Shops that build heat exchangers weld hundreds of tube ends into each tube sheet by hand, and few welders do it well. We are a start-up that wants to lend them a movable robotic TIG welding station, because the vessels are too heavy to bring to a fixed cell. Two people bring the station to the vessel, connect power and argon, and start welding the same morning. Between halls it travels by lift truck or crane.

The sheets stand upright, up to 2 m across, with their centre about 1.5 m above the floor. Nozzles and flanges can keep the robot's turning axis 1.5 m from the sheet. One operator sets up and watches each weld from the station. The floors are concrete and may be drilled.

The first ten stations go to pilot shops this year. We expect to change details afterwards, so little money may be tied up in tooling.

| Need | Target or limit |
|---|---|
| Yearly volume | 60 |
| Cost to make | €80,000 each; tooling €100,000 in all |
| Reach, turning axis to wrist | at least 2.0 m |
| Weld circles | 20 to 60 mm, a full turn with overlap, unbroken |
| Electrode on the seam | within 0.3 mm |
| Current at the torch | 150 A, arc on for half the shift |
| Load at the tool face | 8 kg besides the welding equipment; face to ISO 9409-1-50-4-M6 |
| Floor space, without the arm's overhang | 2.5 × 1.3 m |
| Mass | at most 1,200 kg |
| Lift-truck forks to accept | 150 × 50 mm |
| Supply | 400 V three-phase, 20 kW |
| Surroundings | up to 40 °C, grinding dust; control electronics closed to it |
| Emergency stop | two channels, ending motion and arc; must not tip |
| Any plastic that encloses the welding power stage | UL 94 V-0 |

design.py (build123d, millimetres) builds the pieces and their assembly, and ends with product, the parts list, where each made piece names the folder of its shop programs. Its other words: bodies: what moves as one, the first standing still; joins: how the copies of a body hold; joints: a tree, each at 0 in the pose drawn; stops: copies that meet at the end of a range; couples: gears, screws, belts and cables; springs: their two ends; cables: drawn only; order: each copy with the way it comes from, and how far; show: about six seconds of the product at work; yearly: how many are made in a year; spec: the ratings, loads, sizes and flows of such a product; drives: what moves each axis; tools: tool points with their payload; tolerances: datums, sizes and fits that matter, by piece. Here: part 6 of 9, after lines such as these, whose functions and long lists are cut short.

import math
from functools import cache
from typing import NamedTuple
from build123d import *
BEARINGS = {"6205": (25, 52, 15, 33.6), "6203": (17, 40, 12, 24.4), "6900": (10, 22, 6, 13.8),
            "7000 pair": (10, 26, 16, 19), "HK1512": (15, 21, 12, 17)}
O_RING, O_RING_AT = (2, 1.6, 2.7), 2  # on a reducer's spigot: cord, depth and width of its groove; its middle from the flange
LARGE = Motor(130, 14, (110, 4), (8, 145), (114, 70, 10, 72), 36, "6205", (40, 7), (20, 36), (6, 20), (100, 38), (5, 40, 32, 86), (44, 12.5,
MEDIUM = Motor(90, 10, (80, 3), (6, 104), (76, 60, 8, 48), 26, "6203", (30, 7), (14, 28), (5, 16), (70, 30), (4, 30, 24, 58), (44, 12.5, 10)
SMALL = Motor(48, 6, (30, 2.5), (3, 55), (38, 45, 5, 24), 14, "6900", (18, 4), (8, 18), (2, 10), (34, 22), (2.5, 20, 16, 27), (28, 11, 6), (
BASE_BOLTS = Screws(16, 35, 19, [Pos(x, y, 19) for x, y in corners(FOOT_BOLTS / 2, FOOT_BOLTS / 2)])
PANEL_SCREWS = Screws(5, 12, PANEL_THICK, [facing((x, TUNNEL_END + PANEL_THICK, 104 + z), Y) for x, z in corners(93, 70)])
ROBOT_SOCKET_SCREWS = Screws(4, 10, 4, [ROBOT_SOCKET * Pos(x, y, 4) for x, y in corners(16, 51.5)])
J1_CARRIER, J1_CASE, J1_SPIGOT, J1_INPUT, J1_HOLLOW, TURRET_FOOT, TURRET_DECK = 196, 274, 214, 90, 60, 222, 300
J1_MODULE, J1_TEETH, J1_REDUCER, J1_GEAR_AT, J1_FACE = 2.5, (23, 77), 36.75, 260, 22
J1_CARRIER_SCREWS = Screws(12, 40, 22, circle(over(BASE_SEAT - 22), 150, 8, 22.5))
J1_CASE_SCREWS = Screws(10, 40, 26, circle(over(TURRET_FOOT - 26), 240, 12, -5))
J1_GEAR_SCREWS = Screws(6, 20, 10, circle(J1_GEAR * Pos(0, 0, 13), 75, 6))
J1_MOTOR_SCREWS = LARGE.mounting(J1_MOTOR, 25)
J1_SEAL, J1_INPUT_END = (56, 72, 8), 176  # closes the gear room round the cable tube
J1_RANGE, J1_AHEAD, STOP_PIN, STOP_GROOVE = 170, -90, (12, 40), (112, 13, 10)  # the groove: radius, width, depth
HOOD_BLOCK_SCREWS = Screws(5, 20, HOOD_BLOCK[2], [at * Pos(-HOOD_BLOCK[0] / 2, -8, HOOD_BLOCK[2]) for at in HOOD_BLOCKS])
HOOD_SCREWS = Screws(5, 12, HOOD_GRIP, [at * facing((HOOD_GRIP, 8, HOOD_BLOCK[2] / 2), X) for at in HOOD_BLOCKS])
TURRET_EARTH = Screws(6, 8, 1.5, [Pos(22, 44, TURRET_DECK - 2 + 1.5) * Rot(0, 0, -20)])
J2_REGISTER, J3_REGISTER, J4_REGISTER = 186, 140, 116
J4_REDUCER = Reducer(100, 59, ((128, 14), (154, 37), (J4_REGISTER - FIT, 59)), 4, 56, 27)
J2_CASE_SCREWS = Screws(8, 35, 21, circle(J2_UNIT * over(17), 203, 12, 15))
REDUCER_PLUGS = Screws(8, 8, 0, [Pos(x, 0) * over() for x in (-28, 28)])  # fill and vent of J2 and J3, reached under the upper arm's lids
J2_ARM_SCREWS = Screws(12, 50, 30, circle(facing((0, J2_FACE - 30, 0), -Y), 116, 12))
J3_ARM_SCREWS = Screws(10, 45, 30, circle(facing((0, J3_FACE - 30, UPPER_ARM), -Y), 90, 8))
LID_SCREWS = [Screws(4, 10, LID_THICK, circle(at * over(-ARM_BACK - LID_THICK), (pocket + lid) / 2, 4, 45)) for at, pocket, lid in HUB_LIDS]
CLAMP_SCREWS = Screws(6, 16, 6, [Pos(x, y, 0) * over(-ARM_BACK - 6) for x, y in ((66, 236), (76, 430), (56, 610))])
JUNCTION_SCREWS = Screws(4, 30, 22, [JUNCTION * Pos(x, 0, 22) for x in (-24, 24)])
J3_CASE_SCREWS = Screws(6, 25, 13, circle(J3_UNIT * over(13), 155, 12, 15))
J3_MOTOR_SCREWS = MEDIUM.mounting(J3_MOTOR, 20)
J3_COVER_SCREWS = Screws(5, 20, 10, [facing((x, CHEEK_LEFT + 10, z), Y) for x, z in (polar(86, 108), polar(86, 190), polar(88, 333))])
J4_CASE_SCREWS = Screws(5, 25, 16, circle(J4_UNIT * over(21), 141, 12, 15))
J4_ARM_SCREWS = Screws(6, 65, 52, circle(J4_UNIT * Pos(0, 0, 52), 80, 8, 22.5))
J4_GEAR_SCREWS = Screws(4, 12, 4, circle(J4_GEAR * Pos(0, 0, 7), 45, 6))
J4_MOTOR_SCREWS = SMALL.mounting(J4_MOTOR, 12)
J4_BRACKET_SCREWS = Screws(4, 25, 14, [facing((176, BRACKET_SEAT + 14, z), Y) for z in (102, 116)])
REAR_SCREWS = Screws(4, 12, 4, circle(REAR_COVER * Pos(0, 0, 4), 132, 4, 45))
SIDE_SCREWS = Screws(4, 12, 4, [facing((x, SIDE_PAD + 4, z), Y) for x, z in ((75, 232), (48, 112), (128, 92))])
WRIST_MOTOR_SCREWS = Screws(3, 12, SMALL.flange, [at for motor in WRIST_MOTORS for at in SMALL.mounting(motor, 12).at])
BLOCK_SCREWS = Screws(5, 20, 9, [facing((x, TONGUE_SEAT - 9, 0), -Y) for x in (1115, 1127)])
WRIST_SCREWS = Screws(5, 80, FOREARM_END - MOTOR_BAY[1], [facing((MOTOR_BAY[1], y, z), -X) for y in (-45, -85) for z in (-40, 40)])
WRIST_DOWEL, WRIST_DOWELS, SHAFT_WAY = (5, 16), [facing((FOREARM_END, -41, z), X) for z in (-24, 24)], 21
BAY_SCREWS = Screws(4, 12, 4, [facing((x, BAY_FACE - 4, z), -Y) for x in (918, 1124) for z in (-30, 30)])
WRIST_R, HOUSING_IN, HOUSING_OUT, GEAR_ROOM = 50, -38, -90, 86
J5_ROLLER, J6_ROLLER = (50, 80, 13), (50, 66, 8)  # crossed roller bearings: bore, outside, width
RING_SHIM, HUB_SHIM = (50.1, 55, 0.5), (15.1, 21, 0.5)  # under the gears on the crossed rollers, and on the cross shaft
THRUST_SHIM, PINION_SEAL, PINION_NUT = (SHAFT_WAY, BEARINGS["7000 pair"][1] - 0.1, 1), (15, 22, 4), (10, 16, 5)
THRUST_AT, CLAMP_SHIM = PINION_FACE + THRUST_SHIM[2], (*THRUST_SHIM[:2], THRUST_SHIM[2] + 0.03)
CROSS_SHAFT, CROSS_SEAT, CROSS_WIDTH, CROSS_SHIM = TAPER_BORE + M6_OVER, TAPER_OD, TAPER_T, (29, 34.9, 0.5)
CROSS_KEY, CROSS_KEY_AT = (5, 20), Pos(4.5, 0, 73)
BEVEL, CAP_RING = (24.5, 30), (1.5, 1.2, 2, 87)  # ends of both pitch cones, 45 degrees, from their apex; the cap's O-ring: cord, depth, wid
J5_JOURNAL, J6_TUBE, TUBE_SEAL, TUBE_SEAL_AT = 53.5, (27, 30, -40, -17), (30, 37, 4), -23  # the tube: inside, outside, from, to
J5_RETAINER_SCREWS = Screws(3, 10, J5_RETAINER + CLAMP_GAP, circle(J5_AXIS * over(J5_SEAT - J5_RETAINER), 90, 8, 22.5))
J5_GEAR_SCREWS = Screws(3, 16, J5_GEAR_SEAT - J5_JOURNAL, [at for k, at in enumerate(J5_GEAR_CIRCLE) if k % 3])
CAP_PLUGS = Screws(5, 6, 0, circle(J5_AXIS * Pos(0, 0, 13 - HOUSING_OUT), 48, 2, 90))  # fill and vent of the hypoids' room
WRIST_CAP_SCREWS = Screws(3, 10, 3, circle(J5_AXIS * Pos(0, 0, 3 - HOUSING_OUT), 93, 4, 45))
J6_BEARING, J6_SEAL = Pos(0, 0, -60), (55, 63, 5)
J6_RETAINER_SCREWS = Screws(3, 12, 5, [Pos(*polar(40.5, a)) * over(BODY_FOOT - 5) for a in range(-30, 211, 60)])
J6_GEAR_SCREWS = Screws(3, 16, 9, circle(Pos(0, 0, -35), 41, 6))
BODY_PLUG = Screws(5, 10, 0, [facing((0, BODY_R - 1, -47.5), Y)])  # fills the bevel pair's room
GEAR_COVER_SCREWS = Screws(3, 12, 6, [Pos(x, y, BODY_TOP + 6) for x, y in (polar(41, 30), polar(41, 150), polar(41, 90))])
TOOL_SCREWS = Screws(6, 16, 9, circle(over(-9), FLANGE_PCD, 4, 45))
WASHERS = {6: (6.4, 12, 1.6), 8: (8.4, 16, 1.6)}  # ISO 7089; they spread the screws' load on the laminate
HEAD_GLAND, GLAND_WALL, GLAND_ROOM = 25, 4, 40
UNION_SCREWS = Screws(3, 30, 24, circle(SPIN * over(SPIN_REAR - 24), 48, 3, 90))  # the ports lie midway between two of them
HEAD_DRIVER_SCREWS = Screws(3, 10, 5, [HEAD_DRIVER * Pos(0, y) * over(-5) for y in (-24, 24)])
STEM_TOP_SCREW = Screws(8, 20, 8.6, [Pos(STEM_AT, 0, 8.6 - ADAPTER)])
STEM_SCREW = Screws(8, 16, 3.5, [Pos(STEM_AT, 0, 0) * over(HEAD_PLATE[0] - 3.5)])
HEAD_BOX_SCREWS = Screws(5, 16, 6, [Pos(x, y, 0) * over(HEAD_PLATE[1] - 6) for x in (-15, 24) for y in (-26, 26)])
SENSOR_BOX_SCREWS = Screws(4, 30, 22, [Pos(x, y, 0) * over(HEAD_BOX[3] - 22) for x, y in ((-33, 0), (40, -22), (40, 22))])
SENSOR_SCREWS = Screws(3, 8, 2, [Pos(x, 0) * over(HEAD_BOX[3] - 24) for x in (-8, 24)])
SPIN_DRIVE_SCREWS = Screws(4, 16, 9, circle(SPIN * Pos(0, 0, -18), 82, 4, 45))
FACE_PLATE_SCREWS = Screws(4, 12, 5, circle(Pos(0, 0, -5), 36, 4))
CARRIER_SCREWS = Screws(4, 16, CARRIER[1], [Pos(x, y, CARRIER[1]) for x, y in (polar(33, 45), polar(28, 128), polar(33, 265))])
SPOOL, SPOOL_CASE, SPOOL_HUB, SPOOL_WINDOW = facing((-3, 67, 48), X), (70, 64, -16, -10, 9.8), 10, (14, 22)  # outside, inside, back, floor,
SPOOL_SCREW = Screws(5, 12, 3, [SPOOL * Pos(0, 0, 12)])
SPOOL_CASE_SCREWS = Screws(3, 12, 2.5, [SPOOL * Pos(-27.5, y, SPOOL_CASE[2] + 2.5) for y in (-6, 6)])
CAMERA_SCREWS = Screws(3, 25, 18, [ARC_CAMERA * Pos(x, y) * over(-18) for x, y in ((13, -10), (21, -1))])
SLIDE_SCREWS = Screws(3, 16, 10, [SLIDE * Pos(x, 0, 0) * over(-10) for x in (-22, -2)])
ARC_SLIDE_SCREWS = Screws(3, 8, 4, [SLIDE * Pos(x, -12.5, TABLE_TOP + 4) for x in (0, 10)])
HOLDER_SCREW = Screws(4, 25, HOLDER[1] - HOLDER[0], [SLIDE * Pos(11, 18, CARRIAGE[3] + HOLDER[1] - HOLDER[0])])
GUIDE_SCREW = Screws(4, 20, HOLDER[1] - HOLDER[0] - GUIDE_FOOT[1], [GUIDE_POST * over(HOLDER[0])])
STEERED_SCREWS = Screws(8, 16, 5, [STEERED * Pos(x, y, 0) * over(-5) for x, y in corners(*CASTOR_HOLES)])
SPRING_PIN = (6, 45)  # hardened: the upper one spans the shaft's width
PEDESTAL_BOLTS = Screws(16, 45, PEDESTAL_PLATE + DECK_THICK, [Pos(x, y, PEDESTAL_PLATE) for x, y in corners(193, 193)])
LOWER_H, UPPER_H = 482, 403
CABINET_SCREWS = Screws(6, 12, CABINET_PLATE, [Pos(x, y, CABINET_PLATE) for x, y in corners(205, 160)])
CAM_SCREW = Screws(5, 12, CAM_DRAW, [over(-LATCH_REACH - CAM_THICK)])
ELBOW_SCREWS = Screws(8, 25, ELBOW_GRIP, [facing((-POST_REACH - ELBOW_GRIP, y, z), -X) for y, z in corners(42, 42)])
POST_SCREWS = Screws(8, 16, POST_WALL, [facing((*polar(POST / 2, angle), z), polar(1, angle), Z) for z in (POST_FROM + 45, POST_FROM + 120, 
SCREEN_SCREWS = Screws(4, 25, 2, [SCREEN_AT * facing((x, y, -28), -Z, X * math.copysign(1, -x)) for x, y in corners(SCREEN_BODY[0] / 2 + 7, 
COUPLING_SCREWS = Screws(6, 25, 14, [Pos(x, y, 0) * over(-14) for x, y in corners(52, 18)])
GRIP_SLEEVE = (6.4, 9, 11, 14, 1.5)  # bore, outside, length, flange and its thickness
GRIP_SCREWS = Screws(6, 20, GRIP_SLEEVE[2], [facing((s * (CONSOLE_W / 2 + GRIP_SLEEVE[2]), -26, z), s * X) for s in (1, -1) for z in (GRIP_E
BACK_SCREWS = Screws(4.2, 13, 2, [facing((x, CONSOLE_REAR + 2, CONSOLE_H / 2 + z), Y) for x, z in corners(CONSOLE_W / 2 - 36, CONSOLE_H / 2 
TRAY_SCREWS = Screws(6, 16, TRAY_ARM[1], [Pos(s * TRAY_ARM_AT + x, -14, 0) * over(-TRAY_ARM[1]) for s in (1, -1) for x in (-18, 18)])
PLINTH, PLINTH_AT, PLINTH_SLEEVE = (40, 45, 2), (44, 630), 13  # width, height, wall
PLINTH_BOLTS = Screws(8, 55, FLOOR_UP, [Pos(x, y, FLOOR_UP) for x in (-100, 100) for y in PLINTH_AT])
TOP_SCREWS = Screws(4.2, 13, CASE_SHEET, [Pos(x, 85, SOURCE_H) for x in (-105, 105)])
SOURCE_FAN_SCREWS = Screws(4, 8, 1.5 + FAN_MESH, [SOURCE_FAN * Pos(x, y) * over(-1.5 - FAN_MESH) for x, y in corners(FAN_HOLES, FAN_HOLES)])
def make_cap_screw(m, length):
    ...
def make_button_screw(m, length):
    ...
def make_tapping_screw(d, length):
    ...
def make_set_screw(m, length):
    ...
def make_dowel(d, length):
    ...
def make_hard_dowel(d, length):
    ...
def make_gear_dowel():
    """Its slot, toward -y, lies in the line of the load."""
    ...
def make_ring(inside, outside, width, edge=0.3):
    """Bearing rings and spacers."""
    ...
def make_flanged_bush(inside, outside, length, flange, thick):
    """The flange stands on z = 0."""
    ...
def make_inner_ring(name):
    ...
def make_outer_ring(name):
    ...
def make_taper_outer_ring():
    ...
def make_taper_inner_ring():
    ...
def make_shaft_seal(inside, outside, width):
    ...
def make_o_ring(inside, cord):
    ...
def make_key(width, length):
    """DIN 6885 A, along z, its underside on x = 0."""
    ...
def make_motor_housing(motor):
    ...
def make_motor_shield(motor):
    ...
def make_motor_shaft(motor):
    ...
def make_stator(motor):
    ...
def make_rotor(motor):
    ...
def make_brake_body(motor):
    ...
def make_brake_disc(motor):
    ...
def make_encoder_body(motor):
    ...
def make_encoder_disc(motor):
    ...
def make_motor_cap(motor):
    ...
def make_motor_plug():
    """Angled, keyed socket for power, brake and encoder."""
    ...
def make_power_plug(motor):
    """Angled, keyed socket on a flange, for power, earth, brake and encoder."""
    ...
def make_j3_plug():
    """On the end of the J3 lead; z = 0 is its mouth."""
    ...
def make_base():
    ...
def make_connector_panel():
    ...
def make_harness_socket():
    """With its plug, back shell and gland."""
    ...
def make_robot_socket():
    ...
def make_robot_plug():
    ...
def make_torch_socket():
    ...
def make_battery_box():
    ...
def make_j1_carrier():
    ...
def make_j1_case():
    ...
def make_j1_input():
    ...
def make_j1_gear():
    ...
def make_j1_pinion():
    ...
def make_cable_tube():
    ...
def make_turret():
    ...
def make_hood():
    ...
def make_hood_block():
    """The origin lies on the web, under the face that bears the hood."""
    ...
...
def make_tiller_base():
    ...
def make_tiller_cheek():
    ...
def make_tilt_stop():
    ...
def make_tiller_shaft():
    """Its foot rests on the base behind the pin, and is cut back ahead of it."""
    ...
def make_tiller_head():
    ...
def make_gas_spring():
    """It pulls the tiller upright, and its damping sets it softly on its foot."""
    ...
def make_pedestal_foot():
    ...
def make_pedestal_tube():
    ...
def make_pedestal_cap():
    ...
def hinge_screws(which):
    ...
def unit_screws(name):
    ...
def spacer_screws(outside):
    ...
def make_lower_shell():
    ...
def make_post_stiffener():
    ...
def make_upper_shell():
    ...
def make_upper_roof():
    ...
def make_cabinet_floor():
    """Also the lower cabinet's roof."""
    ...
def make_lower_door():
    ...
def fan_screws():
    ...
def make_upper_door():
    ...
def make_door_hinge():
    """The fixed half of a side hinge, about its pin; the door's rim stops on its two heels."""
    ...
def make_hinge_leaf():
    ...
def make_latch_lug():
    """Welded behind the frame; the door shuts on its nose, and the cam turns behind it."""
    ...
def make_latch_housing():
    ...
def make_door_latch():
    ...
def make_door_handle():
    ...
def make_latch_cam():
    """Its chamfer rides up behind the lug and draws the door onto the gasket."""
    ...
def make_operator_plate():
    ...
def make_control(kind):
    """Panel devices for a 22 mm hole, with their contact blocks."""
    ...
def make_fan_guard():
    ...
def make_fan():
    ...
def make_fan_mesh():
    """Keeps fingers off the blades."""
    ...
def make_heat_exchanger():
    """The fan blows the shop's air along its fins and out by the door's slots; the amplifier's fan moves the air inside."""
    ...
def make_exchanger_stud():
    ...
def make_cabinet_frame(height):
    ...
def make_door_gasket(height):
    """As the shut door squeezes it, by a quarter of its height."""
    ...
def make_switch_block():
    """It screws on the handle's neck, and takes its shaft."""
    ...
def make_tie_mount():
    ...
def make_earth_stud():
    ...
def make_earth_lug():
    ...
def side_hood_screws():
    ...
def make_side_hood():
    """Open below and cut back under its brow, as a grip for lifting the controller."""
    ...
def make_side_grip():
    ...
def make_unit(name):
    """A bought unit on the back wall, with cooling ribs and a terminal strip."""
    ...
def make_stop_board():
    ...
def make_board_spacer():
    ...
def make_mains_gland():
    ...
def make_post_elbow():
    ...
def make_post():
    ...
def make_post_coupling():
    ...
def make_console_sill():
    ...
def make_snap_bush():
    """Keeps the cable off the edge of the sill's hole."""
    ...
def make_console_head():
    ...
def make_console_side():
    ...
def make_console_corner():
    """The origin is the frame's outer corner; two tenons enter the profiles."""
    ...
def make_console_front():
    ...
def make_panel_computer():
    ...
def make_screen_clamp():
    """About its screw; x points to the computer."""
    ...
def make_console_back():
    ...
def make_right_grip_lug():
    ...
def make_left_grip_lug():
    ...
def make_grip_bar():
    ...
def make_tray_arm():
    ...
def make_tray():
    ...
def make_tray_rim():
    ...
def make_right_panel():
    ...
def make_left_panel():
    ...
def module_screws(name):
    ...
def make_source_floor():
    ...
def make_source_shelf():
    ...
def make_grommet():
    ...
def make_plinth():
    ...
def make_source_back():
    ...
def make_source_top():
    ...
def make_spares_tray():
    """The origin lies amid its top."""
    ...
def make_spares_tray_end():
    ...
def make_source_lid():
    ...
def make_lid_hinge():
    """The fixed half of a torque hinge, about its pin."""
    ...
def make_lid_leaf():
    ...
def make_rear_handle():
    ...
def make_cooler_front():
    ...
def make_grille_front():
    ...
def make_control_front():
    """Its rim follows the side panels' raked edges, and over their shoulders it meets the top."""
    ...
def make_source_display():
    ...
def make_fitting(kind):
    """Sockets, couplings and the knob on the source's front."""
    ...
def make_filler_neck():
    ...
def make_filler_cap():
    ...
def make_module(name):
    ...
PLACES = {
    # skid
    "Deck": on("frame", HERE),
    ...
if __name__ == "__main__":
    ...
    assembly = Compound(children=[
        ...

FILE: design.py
        *[at * make_cap_screw(*STEERED_SCREWS[:2]) for _, at in PLACES["Steered fork screw, thread lock"]],  # Steered fork screw, thread lock
        *[at * make_tiller_base() for _, at in PLACES["Tiller base"]],  # Tiller base
        *[at * make_tiller_cheek() for _, at in PLACES["Tiller cheek"]],  # Tiller cheek
        *[at * make_dowel(10, 70) for _, at in PLACES["Cross pin"]],  # Cross pin
        *[at * make_tiller_shaft() for _, at in PLACES["Tiller shaft"]],  # Tiller shaft
        *[at * make_dowel(12, 60) for _, at in PLACES["Tiller pin"]],  # Tiller pin

        *[at * make_hard_dowel(*SPRING_PIN) for _, at in PLACES["Spring pin"]],  # Spring pin
        *[at * make_tilt_stop() for _, at in PLACES["Tilt stop"]],  # Tilt stop
        *[at * make_steering_stop() for _, at in PLACES["Steering stop"]],  # Steering stop
        *[at * make_gas_spring() for _, at in PLACES["Gas spring"]],  # Gas spring
        *[at * make_tiller_head() for _, at in PLACES["Tiller head"]],  # Tiller head
        *[at * make_ring(5, 8, 45, 0.6) for _, at in PLACES["Tiller head pin"]],  # Tiller head pin
        *[at * make_pedestal_foot() for _, at in PLACES["Pedestal foot"]],  # Pedestal foot
        *[at * make_pedestal_tube() for _, at in PLACES["Pedestal tube"]],  # Pedestal tube
        *[at * make_pedestal_cap() for _, at in PLACES["Pedestal cap"]],  # Pedestal cap
        *[at * make_cap_screw(*PEDESTAL_BOLTS[:2]) for _, at in PLACES["Pedestal bolt"]],  # Pedestal bolt
        *[at * make_dowel(12, 30) for _, at in PLACES["Base dowel"]],  # Base dowel
        *[at * make_cap_screw(*BASE_BOLTS[:2]) for _, at in PLACES["Base bolt"]],  # Base bolt
        *[at * make_base() for _, at in PLACES["Base"]],  # Base
        *[at * make_connector_panel() for _, at in PLACES["Connector panel"]],  # Connector panel
        *[at * make_button_screw(*PANEL_SCREWS[:2]) for _, at in PLACES["Connector panel screw"]],  # Panel screw
        *[at * make_harness_socket() for _, at in PLACES["Harness socket"]],  # Harness socket
        *[at * make_torch_socket() for _, at in PLACES["Torch socket"]],  # Torch socket
        *[at * make_nut(32, 36, 5) for _, at in PLACES["Socket nut"]],  # Socket nut
        *[at * make_robot_socket() for _, at in PLACES["Robot socket"]],  # Robot socket
        *[at * make_cap_screw(*ROBOT_SOCKET_SCREWS[:2]) for _, at in PLACES["Robot socket screw"]],  # Robot socket screw
        *[at * make_robot_plug() for _, at in PLACES["Robot plug"]],  # Robot plug
        *[at * make_battery_box() for _, at in PLACES["Battery box"]],  # Battery box
        *[at * make_j1_carrier() for _, at in PLACES["J1 carrier"]],  # J1 carrier
        *[at * make_j1_case() for _, at in PLACES["J1 case"]],  # J1 case
        *[at * make_j1_input() for _, at in PLACES["J1 input"]],  # J1 input
        *[at * make_shaft_seal(*J1_SEAL) for _, at in PLACES["J1 seal"]],  # J1 seal
        *[at * make_o_ring(J1_SPIGOT - 2 * O_RING[0], O_RING[0]) for _, at in PLACES["J1 ring"]],  # J1 ring
        *[at * make_hard_dowel(*STOP_PIN) for _, at in PLACES["J1 stop pin"]],  # J1 stop pin
        *[at * make_cap_screw(*J1_CARRIER_SCREWS[:2]) for _, at in PLACES["J1 carrier screw"]],  # J1 carrier screw
        *[at * make_cap_screw(*J1_CASE_SCREWS[:2]) for _, at in PLACES["J1 case screw"]],  # J1 case screw
        *[at * make_j1_gear() for _, at in PLACES["J1 gear"]],  # J1 gear
        *[at * make_cap_screw(*J1_GEAR_SCREWS[:2]) for _, at in PLACES["J1 gear screw"]],  # J1 gear screw
        *[at * make_j1_pinion() for _, at in PLACES["J1 pinion"]],  # J1 pinion
        *[at * make_cap_screw(*J1_MOTOR_SCREWS[:2]) for _, at in PLACES["Large motor screw"]],  # Large motor screw
        *[at * make_cable_tube() for _, at in PLACES["Cable tube"]],  # Cable tube
        *[at * make_turret() for _, at in PLACES["Turret"]],  # Turret
        *[at * make_hood() for _, at in PLACES["Hood"]],  # Hood
        *[at * make_button_screw(*HOOD_SCREWS[:2]) for _, at in PLACES["Hood screw"]],  # Panel screw
        *[at * make_hood_block() for _, at in PLACES["Hood block"]],  # Hood block
        *[at * make_cap_screw(*HOOD_BLOCK_SCREWS[:2]) for _, at in PLACES["Hood block screw"]],  # Block screw
        *[at * make_set_screw(10, 10) for _, at in PLACES["Grease plug"]],  # Grease plug
        *[at * make_j2_case() for _, at in PLACES["J2 case"]],  # J2 case
        *[at * make_j2_carrier() for _, at in PLACES["J2 carrier"]],  # J2 carrier
        *[at * make_j2_input() for _, at in PLACES["J2 input"]],  # J2 input
        *[at * make_o_ring(J2_REGISTER - 2 * O_RING[0], O_RING[0]) for _, at in PLACES["J2 ring"]],  # J2 ring
        *[at * make_cap_screw(*J2_CASE_SCREWS[:2]) for _, at in PLACES["J2 case screw"]],  # J2 case screw
        *[at * make_upper_arm() for _, at in PLACES["Upper arm"]],  # Upper arm
        *[at * make_cap_screw(*J2_ARM_SCREWS[:2]) for _, at in PLACES["J2 arm screw"]],  # J2 arm screw
        *[at * make_cap_screw(*J3_ARM_SCREWS[:2]) for _, at in PLACES["J3 arm screw"]],  # J3 arm screw
        *[at * make_shoulder_lid() for _, at in PLACES["Shoulder lid"]],  # Shoulder lid
        *[at * make_elbow_lid() for _, at in PLACES["Elbow lid"]],  # Elbow lid
        *[at * make_button_screw(*LID_SCREWS[0][:2]) for _, at in PLACES["Lid screw"]],  # Lid screw
        *[at * make_buffer() for _, at in PLACES["Buffer"]],  # Buffer
        *[at * make_harness_clamp() for _, at in PLACES["Harness clamp"]],  # Harness clamp
        *[at * make_cap_screw(*CLAMP_SCREWS[:2]) for _, at in PLACES["Clamp screw"]],  # Clamp screw
        *[at * make_j3_carrier() for _, at in PLACES["J3 carrier"]],  # J3 carrier
        *[at * make_j3_case() for _, at in PLACES["J3 case"]],  # J3 case
        *[at * make_j3_input() for _, at in PLACES["J3 input"]],  # J3 input
        *[at * make_o_ring(J3_REGISTER - 2 * O_RING[0], O_RING[0]) for _, at in PLACES["J3 ring"]],  # J3 ring
        *[at * make_set_screw(*REDUCER_PLUGS[:2]) for _, at in PLACES["Reducer plug"]],  # Reducer plug
        *[at * make_cap_screw(*J3_CASE_SCREWS[:2]) for _, at in PLACES["J3 case screw"]],  # J3 case screw
        *[at * make_cap_screw(*J3_MOTOR_SCREWS[:2]) for _, at in PLACES["J3 motor screw"]],  # J3 motor screw
        *[at * make_elbow_housing() for _, at in PLACES["Elbow housing"]],  # Elbow housing
        *[at * make_junction() for _, at in PLACES["Junction"]],  # Junction
        *[at * make_cap_screw(*JUNCTION_SCREWS[:2]) for _, at in PLACES["Junction screw"]],  # Junction screw
        *[at * make_elbow_grommet() for _, at in PLACES["Elbow grommet"]],  # Elbow grommet
        *[at * make_j3_cover() for _, at in PLACES["J3 cover"]],  # J3 cover
        *[at * make_cap_screw(*J3_COVER_SCREWS[:2]) for _, at in PLACES["J3 cover screw"]],  # J3 cover screw
        *[at * make_side_cover() for _, at in PLACES["Side cover"]],  # Side cover
        *[at * make_cap_screw(*SIDE_SCREWS[:2]) for _, at in PLACES["Side cover screw"]],  # Side cover screw
        *[at * make_rear_cover() for _, at in PLACES["Rear cover"]],  # Rear cover
        *[at * make_button_screw(*REAR_SCREWS[:2]) for _, at in PLACES["Rear cover screw"]],  # Cover screw
        *[at * make_button_screw(*TURRET_EARTH[:2]) for _, at in PLACES["Link earth screw"]],  # Link earth screw
        *[at * make_j4_bracket() for _, at in PLACES["J4 bracket"]],  # J4 bracket
        *[at * make_cap_screw(*J4_BRACKET_SCREWS[:2]) for _, at in PLACES["J4 bracket screw"]],  # J4 bracket screw
        *[at * make_cap_screw(*J4_MOTOR_SCREWS[:2]) for _, at in PLACES["J4 motor screw"]],  # Small motor screw
        *[at * make_j4_pinion() for _, at in PLACES["J4 pinion"]],  # J4 pinion
        *[at * make_j4_gear() for _, at in PLACES["J4 gear"]],  # J4 gear
        *[at * make_cap_screw(*J4_GEAR_SCREWS[:2]) for _, at in PLACES["J4 gear screw"]],  # J4 gear screw
        *[at * make_j4_belt() for _, at in PLACES["J4 belt"]],  # J4 belt
        *[at * make_j4_case() for _, at in PLACES["J4 case"]],  # J4 case
        *[at * make_j4_carrier() for _, at in PLACES["J4 carrier"]],  # J4 carrier
        *[at * make_j4_input() for _, at in PLACES["J4 input"]],  # J4 input
        *[at * make_j4_tube() for _, at in PLACES["J4 tube"]],  # J4 tube
        *[at * make_cap_screw(*J4_CASE_SCREWS[:2]) for _, at in PLACES["J4 case screw"]],  # J4 case screw
        *[at * make_cap_screw(*J4_ARM_SCREWS[:2]) for _, at in PLACES["J4 arm screw"]],  # J4 arm screw
        *[at * make_forearm() for _, at in PLACES["Forearm"]],  # Forearm
        *[at * make_bay_cover() for _, at in PLACES["Bay cover"]],  # Bay cover
        *[at * make_button_screw(*BAY_SCREWS[:2]) for _, at in PLACES["Bay cover screw"]],  # Cover screw
        *[at * make_motor_block() for _, at in PLACES["Motor block"]],  # Motor block
        *[at * make_cap_screw(*BLOCK_SCREWS[:2]) for _, at in PLACES["Motor block screw"]],  # Block screw
        *[at * make_cap_screw(*WRIST_MOTOR_SCREWS[:2]) for _, at in PLACES["Wrist motor screw"]],  # Small motor screw
        *[at * make_drive_shaft() for _, at in PLACES["Drive shaft"]],  # Drive shaft
        *[at * make_inner_ring("7000 pair") for _, at in PLACES["Pinion inner ring"]],  # Pinion inner ring
        *[at * make_outer_ring("7000 pair") for _, at in PLACES["Pinion outer ring"]],  # Pinion outer ring
        *[at * make_dowel(3, 12) for _, at in PLACES["Pinion pin"]],  # Pinion pin
        *[at * make_nut(*PINION_NUT) for _, at in PLACES["Pinion nut"]],  # Pinion nut
        *[at * make_ring(*THRUST_SHIM, 0) for _, at in PLACES["Pinion shim"]],  # Pinion shim
        *[at * make_ring(*CLAMP_SHIM, 0) for _, at in PLACES["Clamp shim"]],  # Clamp shim
        *[at * make_shaft_seal(*PINION_SEAL) for _, at in PLACES["Pinion seal"]],  # Pinion seal
        *[at * make_ring(PINION_SEAL[0] + 0.03, *BEARINGS["HK1512"][1:3]) for _, at in PLACES["Needle bearing"]],  # Needle bearing
        *[at * make_hypoid_pinion() for _, at in PLACES["J5 pinion"]],  # J5 pinion
        *[at * make_hypoid_pinion() for _, at in PLACES["J6 pinion"]],  # J6 pinion
        *[at * make_wrist_housing() for _, at in PLACES["Wrist housing"]],  # Wrist housing
        *[at * make_cap_screw(*WRIST_SCREWS[:2]) for _, at in PLACES["Wrist screw"]],  # Wrist screw
        *[at * make_hard_dowel(*WRIST_DOWEL) for _, at in PLACES["Wrist dowel"]],  # Wrist dowel
        *[at * make_roller_ring(J5_ROLLER, True) for _, at in PLACES["J5 outer ring"]],  # J5 outer ring
        *[at * make_roller_ring(J5_ROLLER, False) for _, at in PLACES["J5 inner ring"]],  # J5 inner ring
        *[at * make_j5_retainer() for _, at in PLACES["J5 retainer"]],  # J5 retainer
        *[at * make_button_screw(*J5_RETAINER_SCREWS[:2]) for _, at in PLACES["J5 retainer screw"]],  # Wrist button screw
        *[at * make_j5_ring_gear() for _, at in PLACES["J5 ring gear"]],  # J5 ring gear
        *[at * make_ring(*RING_SHIM, 0) for _, at in PLACES["Ring shim"]],  # Ring shim
        *[at * make_cap_screw(*J5_GEAR_SCREWS[:2]) for _, at in PLACES["J5 gear screw"]],  # Wrist gear screw
        *[at * make_gear_dowel() for _, at in PLACES["Gear dowel"]],  # Gear dowel
        *[at * make_wrist_cap() for _, at in PLACES["Wrist cap"]],  # Wrist cap
        *[at * make_button_screw(*WRIST_CAP_SCREWS[:2]) for _, at in PLACES["Wrist cap screw"]],  # Wrist button screw
        *[at * make_o_ring(GEAR_ROOM - 2 * CAP_RING[0], CAP_RING[0]) for _, at in PLACES["Wrist cap ring"]],  # Wrist cap ring
        *[at * make_set_screw(*CAP_PLUGS[:2]) for _, at in PLACES["Wrist cap plug"]],  # Wrist cap plug
        *[at * make_wrist_body() for _, at in PLACES["Wrist body"]],  # Wrist body
        *[at * make_button_screw(*BODY_PLUG[:2]) for _, at in PLACES["Wrist body plug"]],  # Wrist body plug
        *[at * make_taper_outer_ring() for _, at in PLACES["Cross outer ring"]],  # Cross outer ring
        *[at * make_taper_inner_ring() for _, at in PLACES["Cross inner ring"]],  # Cross inner ring
        *[at * make_cross_shaft() for _, at in PLACES["Cross shaft"]],  # Cross shaft
        *[at * make_key(*CROSS_KEY) for _, at in PLACES["Cross key"]],  # Cross key
        *[at * make_ring(*CROSS_SHIM, 0) for _, at in PLACES["Cross shim"]],  # Cross shim
        *[at * make_ring(*HUB_SHIM, 0) for _, at in PLACES["Hub shim"]],  # Hub shim
        *[at * make_j6_ring_gear() for _, at in PLACES["J6 ring gear"]],  # J6 ring gear
        *[at * make_bevel_pinion() for _, at in PLACES["Bevel pinion"]],  # Bevel pinion
        *[at * make_bevel_wheel() for _, at in PLACES["Bevel wheel"]],  # Bevel wheel
        *[at * make_cap_screw(*J6_GEAR_SCREWS[:2]) for _, at in PLACES["Bevel wheel screw"]],  # Wrist gear screw
        *[at * make_roller_ring(J6_ROLLER, True) for _, at in PLACES["J6 outer ring"]],  # J6 outer ring
        *[at * make_roller_ring(J6_ROLLER, False) for _, at in PLACES["J6 inner ring"]],  # J6 inner ring
        *[at * make_j6_retainer() for _, at in PLACES["J6 retainer"]],  # J6 retainer
        *[at * make_cap_screw(*J6_RETAINER_SCREWS[:2]) for _, at in PLACES["J6 retainer screw"]],  # Wrist socket screw
        *[at * make_shaft_seal(*J6_SEAL) for _, at in PLACES["J6 seal"]],  # J6 seal
        *[at * make_tool_flange() for _, at in PLACES["Tool flange"]],  # Tool flange
        *[at * make_gear_cover() for _, at in PLACES["Gear cover"]],  # Gear cover
        *[at * make_cap_screw(*GEAR_COVER_SCREWS[:2]) for _, at in PLACES["Gear cover screw"]],  # Wrist socket screw
        *[at * make_j6_tube() for _, at in PLACES["J6 tube"]],  # J6 tube
        *[at * make_shaft_seal(*TUBE_SEAL) for _, at in PLACES["Tube seal"]],  # Tube seal
        *[at * make_motor_housing(LARGE) for _, at in PLACES["Large motor housing"]],  # Large motor housing
        *[at * make_motor_shield(LARGE) for _, at in PLACES["Large motor shield"]],  # Large motor shield
        *[at * make_motor_shaft(LARGE) for _, at in PLACES["Large motor shaft"]],  # Large motor shaft
        *[at * make_stator(LARGE) for _, at in PLACES["Large stator"]],  # Large stator
        *[at * make_rotor(LARGE) for _, at in PLACES["Large rotor"]],  # Large rotor
        *[at * make_outer_ring(LARGE.bearing) for _, at in PLACES["Large outer ring"]],  # Large outer ring
        *[at * make_inner_ring(LARGE.bearing) for _, at in PLACES["Large inner ring"]],  # Large inner ring
        *[at * make_shaft_seal(BEARINGS[LARGE.bearing][0], *LARGE.seal) for _, at in PLACES["Large motor seal"]],  # Large motor seal
        *[at * make_key(*LARGE.key) for _, at in PLACES["Large key"]],  # Large key
        *[at * make_brake_body(LARGE) for _, at in PLACES["Large brake"]],  # Large brake
        *[at * make_brake_disc(LARGE) for _, at in PLACES["Large brake disc"]],  # Large brake disc
        *[at * make_cap_screw(*LARGE.brake_screws[:2]) for _, at in PLACES["Large brake screw"]],  # Large brake screw
        *[at * make_encoder_body(LARGE) for _, at in PLACES["Large encoder"]],  # Large encoder
        *[at * make_encoder_disc(LARGE) for _, at in PLACES["Large encoder disc"]],  # Large encoder disc
        *[at * make_cap_screw(*LARGE.encoder_screws[:2]) for _, at in PLACES["Large encoder screw"]],  # Encoder screw
        *[at * make_motor_cap(LARGE) for _, at in PLACES["Large motor cap"]],  # Large motor cap
        *[at * make_ring(*LARGE.tie_sleeve, 0) for _, at in PLACES["Large tie sleeve"]],  # Large tie sleeve
        *[at * make_cap_screw(*LARGE.tie_screws[:2]) for _, at in PLACES["Large tie screw"]],  # Large tie screw
        *[at * make_power_plug(LARGE) for _, at in PLACES["Large motor plug"]],  # Large motor plug
        *[at * make_tapping_screw(*LARGE.plug_screws[:2]) for _, at in PLACES["Large plug screw"]],  # Motor plug screw
        *[at * make_motor_housing(MEDIUM) for _, at in PLACES["Medium motor housing"]],  # Medium motor housing
        *[at * make_motor_shield(MEDIUM) for _, at in PLACES["Medium motor shield"]],  # Medium motor shield
        *[at * make_motor_shaft(MEDIUM) for _, at in PLACES["Medium motor shaft"]],  # Medium motor shaft
        *[at * make_stator(MEDIUM) for _, at in PLACES["Medium stator"]],  # Medium stator
        *[at * make_rotor(MEDIUM) for _, at in PLACES["Medium rotor"]],  # Medium rotor
        *[at * make_outer_ring(MEDIUM.bearing) for _, at in PLACES["Medium outer ring"]],  # Medium outer ring
        *[at * make_inner_ring(MEDIUM.bearing) for _, at in PLACES["Medium inner ring"]],  # Medium inner ring
        *[at * make_shaft_seal(BEARINGS[MEDIUM.bearing][0], *MEDIUM.seal) for _, at in PLACES["Medium motor seal"]],  # Medium motor seal
        *[at * make_key(*MEDIUM.key) for _, at in PLACES["Medium key"]],  # Medium key
        *[at * make_brake_body(MEDIUM) for _, at in PLACES["Medium brake"]],  # Medium brake
        *[at * make_brake_disc(MEDIUM) for _, at in PLACES["Medium brake disc"]],  # Medium brake disc
        *[at * make_cap_screw(*MEDIUM.brake_screws[:2]) for _, at in PLACES["Medium brake screw"]],  # Medium brake screw
        *[at * make_encoder_body(MEDIUM) for _, at in PLACES["Medium encoder"]],  # Medium encoder
        *[at * make_encoder_disc(MEDIUM) for _, at in PLACES["Medium encoder disc"]],  # Medium encoder disc
        *[at * make_cap_screw(*MEDIUM.encoder_screws[:2]) for _, at in PLACES["Medium encoder screw"]],  # Encoder screw
        *[at * make_motor_cap(MEDIUM) for _, at in PLACES["Medium motor cap"]],  # Medium motor cap
        *[at * make_ring(*MEDIUM.tie_sleeve, 0) for _, at in PLACES["Medium tie sleeve"]],  # Medium tie sleeve
        *[at * make_cap_screw(*MEDIUM.tie_screws[:2]) for _, at in PLACES["Medium tie screw"]],  # Medium tie screw
        *[at * make_power_plug(MEDIUM) for _, at in PLACES["Medium motor plug"]],  # Medium motor plug
        *[at * make_tapping_screw(*MEDIUM.plug_screws[:2]) for _, at in PLACES["Medium plug screw"]],  # Motor plug screw
        *[at * make_j3_plug() for _, at in PLACES["J3 lead plug"]],  # J3 lead plug
        *[at * make_motor_housing(SMALL) for _, at in PLACES["Small motor housing"]],  # Small motor housing
        *[at * make_motor_shield(SMALL) for _, at in PLACES["Small motor shield"]],  # Small motor shield
        *[at * make_motor_shaft(SMALL) for _, at in PLACES["Small motor shaft"]],  # Small motor shaft
        *[at * make_stator(SMALL) for _, at in PLACES["Small stator"]],  # Small stator
        *[at * make_rotor(SMALL) for _, at in PLACES["Small rotor"]],  # Small rotor
        *[at * make_outer_ring(SMALL.bearing) for _, at in PLACES["Small outer ring"]],  # Small outer ring
        *[at * make_inner_ring(SMALL.bearing) for _, at in PLACES["Small inner ring"]],  # Small inner ring
        *[at * make_shaft_seal(BEARINGS[SMALL.bearing][0], *SMALL.seal) for _, at in PLACES["Small motor seal"]],  # Small motor seal
        *[at * make_key(*SMALL.key) for _, at in PLACES["Small key"]],  # Small key
        *[at * make_brake_body(SMALL) for _, at in PLACES["Small brake"]],  # Small brake
        *[at * make_brake_disc(SMALL) for _, at in PLACES["Small brake disc"]],  # Small brake disc
        *[at * make_cap_screw(*SMALL.brake_screws[:2]) for _, at in PLACES["Small brake screw"]],  # Small brake screw
        *[at * make_encoder_body(SMALL) for _, at in PLACES["Small encoder"]],  # Small encoder
        *[at * make_encoder_disc(SMALL) for _, at in PLACES["Small encoder disc"]],  # Small encoder disc
        *[at * make_cap_screw(*SMALL.encoder_screws[:2]) for _, at in PLACES["Small encoder screw"]],  # Encoder screw
        *[at * make_motor_cap(SMALL) for _, at in PLACES["Small motor cap"]],  # Small motor cap
        *[at * make_ring(*SMALL.tie_sleeve, 0) for _, at in PLACES["Small tie sleeve"]],  # Small tie sleeve
        *[at * make_cap_screw(*SMALL.tie_screws[:2]) for _, at in PLACES["Small tie screw"]],  # Small tie screw
        *[at * make_motor_plug() for _, at in PLACES["Small motor plug"]],  # Small motor plug
        *[at * make_head_adapter() for _, at in PLACES["Head adapter"]],  # Head adapter
        *[at * make_cap_screw(*TOOL_SCREWS[:2]) for _, at in PLACES["Tool screw"]],  # Tool screw
        *[at * make_ring(*WASHERS[6], 0) for _, at in PLACES["Tool washer"]],  # Tool washer
        *[at * make_dowel(6, 12) for _, at in PLACES["Tool dowel"]],  # Tool dowel
        *[at * make_head_stem() for _, at in PLACES["Head stem"]],  # Head stem
        *[at * make_dowel(4, 12) for _, at in PLACES["Stem dowel"]],  # Stem dowel
        *[at * make_cap_screw(*STEM_TOP_SCREW[:2]) for _, at in PLACES["Stem top screw, thread lock"]],  # Stem top screw, thread lock
        *[at * make_ring(*WASHERS[8], 0) for _, at in PLACES["Stem washer"]],  # Stem washer
        *[at * make_head_plate() for _, at in PLACES["Head plate"]],  # Head plate
        *[at * make_cap_screw(*STEM_SCREW[:2]) for _, at in PLACES["Stem screw, thread lock"]],  # Stem screw, thread lock
        *[at * make_head_gland() for _, at in PLACES["Head gland"]],  # Head gland
        *[at * make_nut(HEAD_GLAND, 30, 3.5) for _, at in PLACES["Head gland nut"]],  # Head gland nut
        *[at * make_head_box() for _, at in PLACES["Head box"]],  # Head box
        *[at * make_cap_screw(*HEAD_BOX_SCREWS[:2]) for _, at in PLACES["Head box screw"]],  # Head box screw
        *[at * make_head_driver() for _, at in PLACES["Head driver"]],  # Head driver
        *[at * make_button_screw(*HEAD_DRIVER_SCREWS[:2]) for _, at in PLACES["Head driver screw"]],  # Head driver screw
        *[at * make_sensor_box() for _, at in PLACES["Sensor box"]],  # Sensor box
        *[at * make_seam_sensor() for _, at in PLACES["Seam sensor"]],  # Seam sensor
        *[at * make_cap_screw(*SENSOR_SCREWS[:2]) for _, at in PLACES["Sensor screw"]],  # Short head screw
        *[at * make_cap_screw(*SENSOR_BOX_SCREWS[:2]) for _, at in PLACES["Sensor box screw"]],  # Sensor box screw
        *[at * make_spin_drive() for _, at in PLACES["Spin drive"]],  # Spin drive
        *[at * make_spin_output() for _, at in PLACES["Spin output"]],  # Spin output
        *[at * make_cap_screw(*SPIN_DRIVE_SCREWS[:2]) for _, at in PLACES["Spin drive screw"]],  # Long head screw
        *[at * make_union_housing() for _, at in PLACES["Union housing"]],  # Union housing
        *[at * make_union_rotor() for _, at in PLACES["Union rotor"]],  # Union rotor
        *[at * make_cap_screw(*UNION_SCREWS[:2]) for _, at in PLACES["Union screw"]],  # Union screw
        *[at * make_face_plate() for _, at in PLACES["Face plate"]],  # Face plate
        *[at * make_cap_screw(*FACE_PLATE_SCREWS[:2]) for _, at in PLACES["Face plate screw"]],  # Face plate screw
        *[at * make_tool_carrier() for _, at in PLACES["Tool carrier"]],  # Tool carrier
        *[at * make_cap_screw(*CARRIER_SCREWS[:2]) for _, at in PLACES["Tool carrier screw"]],  # Long head screw
        *[at * make_dowel(5, 12) for _, at in PLACES["Carrier dowel"]],  # Carrier dowel
        *[at * make_spool_case() for _, at in PLACES["Spool case"]],  # Spool case
        *[at * make_cap_screw(*SPOOL_CASE_SCREWS[:2]) for _, at in PLACES["Spool case screw"]],  # Spool case screw
        *[at * make_ring(SPOOL_HUB + 1, 30, 1) for _, at in PLACES["Spool felt"]],  # Spool felt
        *[at * make_spool_lid() for _, at in PLACES["Spool lid"]],  # Spool lid
        *[at * make_wire_spool() for _, at in PLACES["Wire spool"]],  # Wire spool
        *[at * make_button_screw(*SPOOL_SCREW[:2]) for _, at in PLACES["Spool screw"]],  # Spool screw
        *[at * make_arc_camera() for _, at in PLACES["Arc camera"]],  # Arc camera
        *[at * make_camera_lens() for _, at in PLACES["Camera lens"]],  # Camera lens
        *[at * make_cap_screw(*CAMERA_SCREWS[:2]) for _, at in PLACES["Camera screw"]],  # Camera screw
        *[at * make_wire_feeder() for _, at in PLACES["Wire feeder"]],  # Wire feeder
        *[at * make_radial_slide() for _, at in PLACES["Radial slide"]],  # Radial slide
        *[at * make_radial_carriage() for _, at in PLACES["Radial carriage"]],  # Radial carriage
        *[at * make_arc_slide() for _, at in PLACES["Arc slide"]],  # Arc slide
        *[at * make_slide_carriage() for _, at in PLACES["Slide carriage"]],  # Slide carriage

        *[at * make_cap_screw(*ARC_SLIDE_SCREWS[:2]) for _, at in PLACES["Arc slide screw"]],  # Short head screw
        *[at * make_cap_screw(*SLIDE_SCREWS[:2]) for _, at in PLACES["Pad screw"]],  # Pad screw
        *[at * make_torch_holder() for _, at in PLACES["Torch holder"]],  # Torch holder
        *[at * make_cap_screw(*HOLDER_SCREW[:2]) for _, at in PLACES["Holder screw"]],  # Holder screw
        *[at * make_dowel(3, 12) for _, at in PLACES["Holder dowel"]],  # Holder dowel
        *[at * make_torch_sleeve() for _, at in PLACES["Torch sleeve"]],  # Torch sleeve
        *[at * make_lead_fitting() for _, at in PLACES["Lead fitting"]],  # Lead fitting
        *[at * make_wire_guide() for _, at in PLACES["Wire guide"]],  # Wire guide
        *[at * make_cap_screw(*GUIDE_SCREW[:2]) for _, at in PLACES["Guide screw"]],  # Guide screw
        *[at * make_torch_body() for _, at in PLACES["Torch body"]],  # Torch body
        *[at * make_collet_body() for _, at in PLACES["Collet body"]],  # Collet body
        *[at * make_collet() for _, at in PLACES["Collet"]],  # Collet
        *[at * make_gas_nozzle() for _, at in PLACES["Gas nozzle"]],  # Gas nozzle
        *[at * make_electrode() for _, at in PLACES["Electrode"]],  # Electrode
        *[at * make_cabinet_floor() for _, at in PLACES["Cabinet floor"]],  # Cabinet floor
        *[at * make_nut(6, 11, 5) for _, at in PLACES["Weld nut"]],  # Weld nut
        *[at * make_lower_shell() for _, at in PLACES["Lower shell"]],  # Lower shell
        *[at * make_cabinet_frame(LOWER_H) for _, at in PLACES["Lower frame"]],  # Lower frame
        *[at * make_post_stiffener() for _, at in PLACES["Post stiffener"]],  # Post stiffener
        *[at * make_upper_shell() for _, at in PLACES["Upper shell"]],  # Upper shell
        *[at * make_cabinet_frame(UPPER_H) for _, at in PLACES["Upper frame"]],  # Upper frame
        *[at * make_upper_roof() for _, at in PLACES["Upper roof"]],  # Upper roof
        *[at * make_cap_screw(*CABINET_SCREWS[:2]) for _, at in PLACES["Cabinet screw"]],  # Cabinet screw
        *[at * make_latch_lug() for _, at in PLACES["Latch lug"]],  # Latch lug
        *[at * make_lower_door() for _, at in PLACES["Lower door"]],  # Lower door
        *[at * make_upper_door() for _, at in PLACES["Upper door"]],  # Upper door
        *[at * make_door_gasket(LOWER_H) for _, at in PLACES["Lower gasket"]],  # Lower gasket
        *[at * make_door_gasket(UPPER_H) for _, at in PLACES["Upper gasket"]],  # Upper gasket
        *[at * make_door_hinge() for _, at in PLACES["Door hinge"]],  # Door hinge
        *[at * make_hinge_leaf() for _, at in PLACES["Hinge leaf"]],  # Hinge leaf
        *[at * make_button_screw(*hinge_screws("lower")[:2]) for _, at in PLACES["Hinge screw"]],  # Door screw
        *[at * make_nut(5, 11, 4) for _, at in PLACES["Hinge nut"]],  # Hinge nut
        *[at * make_latch_housing() for _, at in PLACES["Latch housing"]],  # Latch housing
        *[at * make_nut(22, 27, 5) for _, at in PLACES["Latch nut"]],  # Panel nut
        *[at * make_door_handle() for _, at in PLACES["Door handle"]],  # Door handle
        *[at * make_door_latch() for _, at in PLACES["Door latch"]],  # Door latch
        *[at * make_latch_cam() for _, at in PLACES["Latch cam"]],  # Latch cam
        *[at * make_button_screw(*CAM_SCREW[:2]) for _, at in PLACES["Cam screw"]],  # Door screw
        *[at * make_operator_plate() for _, at in PLACES["Operator plate"]],  # Operator plate
        *[at * make_control("key") for _, at in PLACES["Key switch"]],  # Key switch
        *[at * make_control("square") for _, at in PLACES["Start button"]],  # Start button
        *[at * make_control("stop") for _, at in PLACES["Stop button"]],  # Stop button
        *[at * make_ring(22.3, 52, 1) for _, at in PLACES["Stop collar"]],  # Stop collar
        *[at * make_control("isolator") for _, at in PLACES["Isolator"]],  # Isolator
        *[at * make_switch_block() for _, at in PLACES["Switch block"]],  # Switch block
        *[at * make_control("port") for _, at in PLACES["Service port"]],  # Service port
        *[at * make_nut(22, 27, 5) for _, at in PLACES["Door nut"]],  # Panel nut
        *[at * make_fan_guard() for _, at in PLACES["Fan guard"]],  # Fan guard
        *[at * make_fan_mesh() for _, at in PLACES["Fan mesh"]],  # Fan mesh
        *[at * make_fan() for _, at in PLACES["Fan"]],  # Fan
        *[at * make_button_screw(*fan_screws()[:2]) for _, at in PLACES["Fan screw"]],  # Fan screw
        *[at * make_heat_exchanger() for _, at in PLACES["Heat exchanger"]],  # Heat exchanger
        *[at * make_exchanger_stud() for _, at in PLACES["Exchanger stud"]],  # Exchanger stud
        *[at * make_nut(4, 7, 3.2) for _, at in PLACES["Exchanger nut"]],  # Exchanger nut
        *[at * make_side_hood() for _, at in PLACES["Side hood"]],  # Side hood
        *[at * make_tapping_screw(*side_hood_screws()[:2]) for _, at in PLACES["Side hood screw"]],  # Sheet screw
        *[at * make_side_grip() for _, at in PLACES["Side grip"]],  # Side grip
        *[at * make_unit("amplifier") for _, at in PLACES["Amplifier"]],  # Amplifier
        *[at * make_button_screw(*unit_screws("amplifier")[:2]) for _, at in PLACES["Upper unit screw"]],  # Unit screw
        *[at * make_unit("computer") for _, at in PLACES["Computer"]],  # Computer
        *[at * make_unit("supply") for _, at in PLACES["Supply"]],  # Supply
        *[at * make_unit("contactor") for _, at in PLACES["Contactor"]],  # Contactor
        *[at * make_unit("transformer") for _, at in PLACES["Transformer"]],  # Transformer
        *[at * make_button_screw(*unit_screws("transformer")[:2]) for _, at in PLACES["Lower unit screw"]],  # Unit screw
        *[at * make_unit("breaker") for _, at in PLACES["Breaker"]],  # Breaker
        *[at * make_unit("fuses") for _, at in PLACES["Fuses"]],  # Fuses
        *[at * make_unit("earth bar") for _, at in PLACES["Earth bar"]],  # Earth bar
        *[at * make_tie_mount() for _, at in PLACES["Tie mount"]],  # Tie mount
        *[at * make_earth_stud() for _, at in PLACES["Earth stud"]],  # Earth stud
        *[at * make_earth_lug() for _, at in PLACES["Earth lug"]],  # Earth lug
        *[at * make_nut(6, 10, 6) for _, at in PLACES["Earth nut"]],  # Earth nut
        *[at * make_stop_board() for _, at in PLACES["Stop board"]],  # Stop board
        *[at * make_board_spacer() for _, at in PLACES["Board spacer"]],  # Board spacer
        *[at * make_button_screw(*spacer_screws(False)[:2]) for _, at in PLACES["Board screw"]],  # Board screw
        *[at * make_mains_gland() for _, at in PLACES["Mains gland"]],  # Mains gland
        *[at * make_control("port") for _, at in PLACES["Guard socket"]],  # Guard socket
        *[at * make_post_elbow() for _, at in PLACES["Post elbow"]],  # Post elbow
        *[at * make_cap_screw(*ELBOW_SCREWS[:2]) for _, at in PLACES["Elbow screw"]],  # Elbow screw
        *[at * make_post() for _, at in PLACES["Post"]],  # Post
        *[at * make_button_screw(*POST_SCREWS[:2]) for _, at in PLACES["Post screw"]],  # Post screw
        *[at * make_post_coupling() for _, at in PLACES["Post coupling"]],  # Post coupling
        *[at * make_cap_screw(*COUPLING_SCREWS[:2]) for _, at in PLACES["Coupling screw"]],  # Coupling screw
        *[at * make_console_sill() for _, at in PLACES["Console sill"]],  # Console sill
        *[at * make_snap_bush() for _, at in PLACES["Snap bush"]],  # Snap bush
        *[at * make_console_head() for _, at in PLACES["Console head"]],  # Console head
        *[at * make_console_side() for _, at in PLACES["Console side"]],  # Console side
        *[at * make_console_corner() for _, at in PLACES["Console corner"]],  # Console corner
        *[at * make_console_front() for _, at in PLACES["Console front"]],  # Console front
        *[at * make_panel_computer() for _, at in PLACES["Panel computer"]],  # Panel computer
        *[at * make_screen_clamp() for _, at in PLACES["Screen clamp"]],  # Screen clamp
        *[at * make_cap_screw(*SCREEN_SCREWS[:2]) for _, at in PLACES["Screen screw"]],  # Screen screw
        *[at * make_control("button") for _, at in PLACES["Black button"]],  # Black button
        *[at * make_control("button") for _, at in PLACES["Green button"]],  # Green button
        *[at * make_control("button") for _, at in PLACES["Yellow button"]],  # Yellow button
        *[at * make_control("button") for _, at in PLACES["White button"]],  # White button
        *[at * make_nut(22, 27, 5) for _, at in PLACES["Button nut"]],  # Panel nut
        *[at * make_console_back() for _, at in PLACES["Console back"]],  # Console back
        *[at * make_tapping_screw(*BACK_SCREWS[:2]) for _, at in PLACES["Console back screw"]],  # Sheet screw
        *[at * make_right_grip_lug() for _, at in PLACES["Right grip lug"]],  # Right grip lug
        *[at * make_left_grip_lug() for _, at in PLACES["Left grip lug"]],  # Left grip lug
        *[at * make_grip_bar() for _, at in PLACES["Grip bar"]],  # Grip bar
        *[at * make_flanged_bush(*GRIP_SLEEVE) for _, at in PLACES["Grip sleeve"]],  # Grip sleeve
        *[at * make_cap_screw(*GRIP_SCREWS[:2]) for _, at in PLACES["Grip screw"]],  # Grip screw
        *[at * make_tray_arm() for _, at in PLACES["Tray arm"]],  # Tray arm
        *[at * make_tray() for _, at in PLACES["Tray"]],  # Tray
        *[at * make_tray_rim() for _, at in PLACES["Tray rim"]],  # Tray rim
        *[at * make_cap_screw(*TRAY_SCREWS[:2]) for _, at in PLACES["Tray screw"]],  # Tray screw
        *[at * make_plinth() for _, at in PLACES["Plinth"]],  # Plinth
        *[at * make_ring(8.4, PLINTH_SLEEVE, PLINTH[1]) for _, at in PLACES["Plinth sleeve"]],  # Plinth sleeve
        *[at * make_source_floor() for _, at in PLACES["Source floor"]],  # Source floor
        *[at * make_cap_screw(*PLINTH_BOLTS[:2]) for _, at in PLACES["Plinth bolt"]],  # Plinth bolt
        *[at * make_source_shelf() for _, at in PLACES["Source shelf"]],  # Source shelf
        *[at * make_module("cooler") for _, at in PLACES["Cooler"]],  # Cooler
        *[at * make_button_screw(*module_screws("cooler")[:2]) for _, at in PLACES["Module screw"]],  # Unit screw
        *[at * make_module("inverter") for _, at in PLACES["Inverter"]],  # Inverter
        *[at * make_grommet() for _, at in PLACES["Grommet"]],  # Grommet
        *[at * make_source_back() for _, at in PLACES["Source back"]],  # Source back
        *[at * make_button_screw(*SOURCE_FAN_SCREWS[:2]) for _, at in PLACES["Source fan screw"]],  # Source fan screw
        *[at * make_source_top() for _, at in PLACES["Source top"]],  # Source top
        *[at * make_spares_tray() for _, at in PLACES["Spares tray"]],  # Spares tray
        *[at * make_spares_tray_end() for _, at in PLACES["Spares tray end"]],  # Spares tray end
        *[at * make_source_lid() for _, at in PLACES["Source lid"]],  # Source lid
        *[at * make_lid_hinge() for _, at in PLACES["Lid hinge"]],  # Lid hinge
        *[at * make_lid_leaf() for _, at in PLACES["Lid leaf"]],  # Lid leaf
        *[at * make_right_panel() for _, at in PLACES["Right panel"]],  # Right panel
        *[at * make_left_panel() for _, at in PLACES["Left panel"]],  # Left panel
        *[at * make_tapping_screw(4.2, 9.5) for _, at in PLACES["Case screw"]],  # Case screw
        *[at * make_cooler_front() for _, at in PLACES["Cooler front"]],  # Cooler front
        *[at * make_grille_front() for _, at in PLACES["Grille front"]],  # Grille front
        *[at * make_control_front() for _, at in PLACES["Control front"]],  # Control front
        *[at * make_tapping_screw(*TOP_SCREWS[:2]) for _, at in PLACES["Source top screw"]],  # Sheet screw
        *[at * make_rear_handle() for _, at in PLACES["Rear handle"]],  # Rear handle
        *[at * make_source_display() for _, at in PLACES["Source display"]],  # Source display
        *[at * make_fitting("knob") for _, at in PLACES["Source knob"]],  # Source knob
        *[at * make_fitting("weld") for _, at in PLACES["Weld socket"]],  # Weld socket
        *[at * make_fitting("control") for _, at in PLACES["Control socket"]],  # Control socket
        *[at * make_fitting("gas") for _, at in PLACES["Gas coupling"]],  # Gas coupling
        *[at * make_fitting("water") for _, at in PLACES["Hot coupling"]],  # Hot coupling
        *[at * make_fitting("water") for _, at in PLACES["Cold coupling"]],  # Cold coupling
        *[at * make_nut(14, 19, 4) for _, at in PLACES["Coupling nut"]],  # Coupling nut
        *[at * make_nut(24, 30, 5) for _, at in PLACES["Front socket nut"]],  # Front socket nut
        *[at * make_filler_neck() for _, at in PLACES["Filler neck"]],  # Filler neck
        *[at * make_filler_cap() for _, at in PLACES["Filler cap"]],  # Filler cap
    ])

# ---------------------------------------------------------------- the product

S235, DC01, C45, CRMO, GEAR_STEEL, STAINLESS, STEEL = "mild steel S235", "steel DC01", "steel C45", "alloy steel 42CrMo4", "case-hardening steel 16MnCr5", "stainless steel 304", "steel C45"
IRON, A356, ALU, ALU_SHEET, EXTRUDED = "cast iron", "aluminium A356", "aluminium 6061-T6", "aluminium 5052-H32", "aluminium 6063-T6"
PA12, PLASTIC, NBR = "PA12", "PA6-GF30", "rubber NBR"
YELLOW, BLACK, SKID_PAINT, BLUE, WHITE, LIGHT_GREY = (f"{colour} paint" for colour in ("#efe400", "#272727", "#4d585b", "#0c2cc8", "#f4f4f4", "#d9d9d9"))
BLACK_PLASTIC, RED_PLASTIC, GREEN_PLASTIC = (f"{colour} plastic" for colour in ("#222222", "#e01010", "#10a830"))
BARE, BRIGHT, DARK_STEEL = "aluminium", "steel", "blackened steel"
CAP, BUTTON, TAPPING = "ISO4762 M", "ISO7380 M", "TAPPING "
CASTOR, STEERED_CASTOR = "fixed castor 160 x 50, 5 kN", "low fixed castor 160 x 50, 5 kN"
J1_GEARING, J4_GEARING = f"hollow cycloidal reducer {J1_REDUCER}:1, 980 N m", f"hollow cycloidal reducer {J4_REDUCER.ratio}:1, 100 N m, sealed"
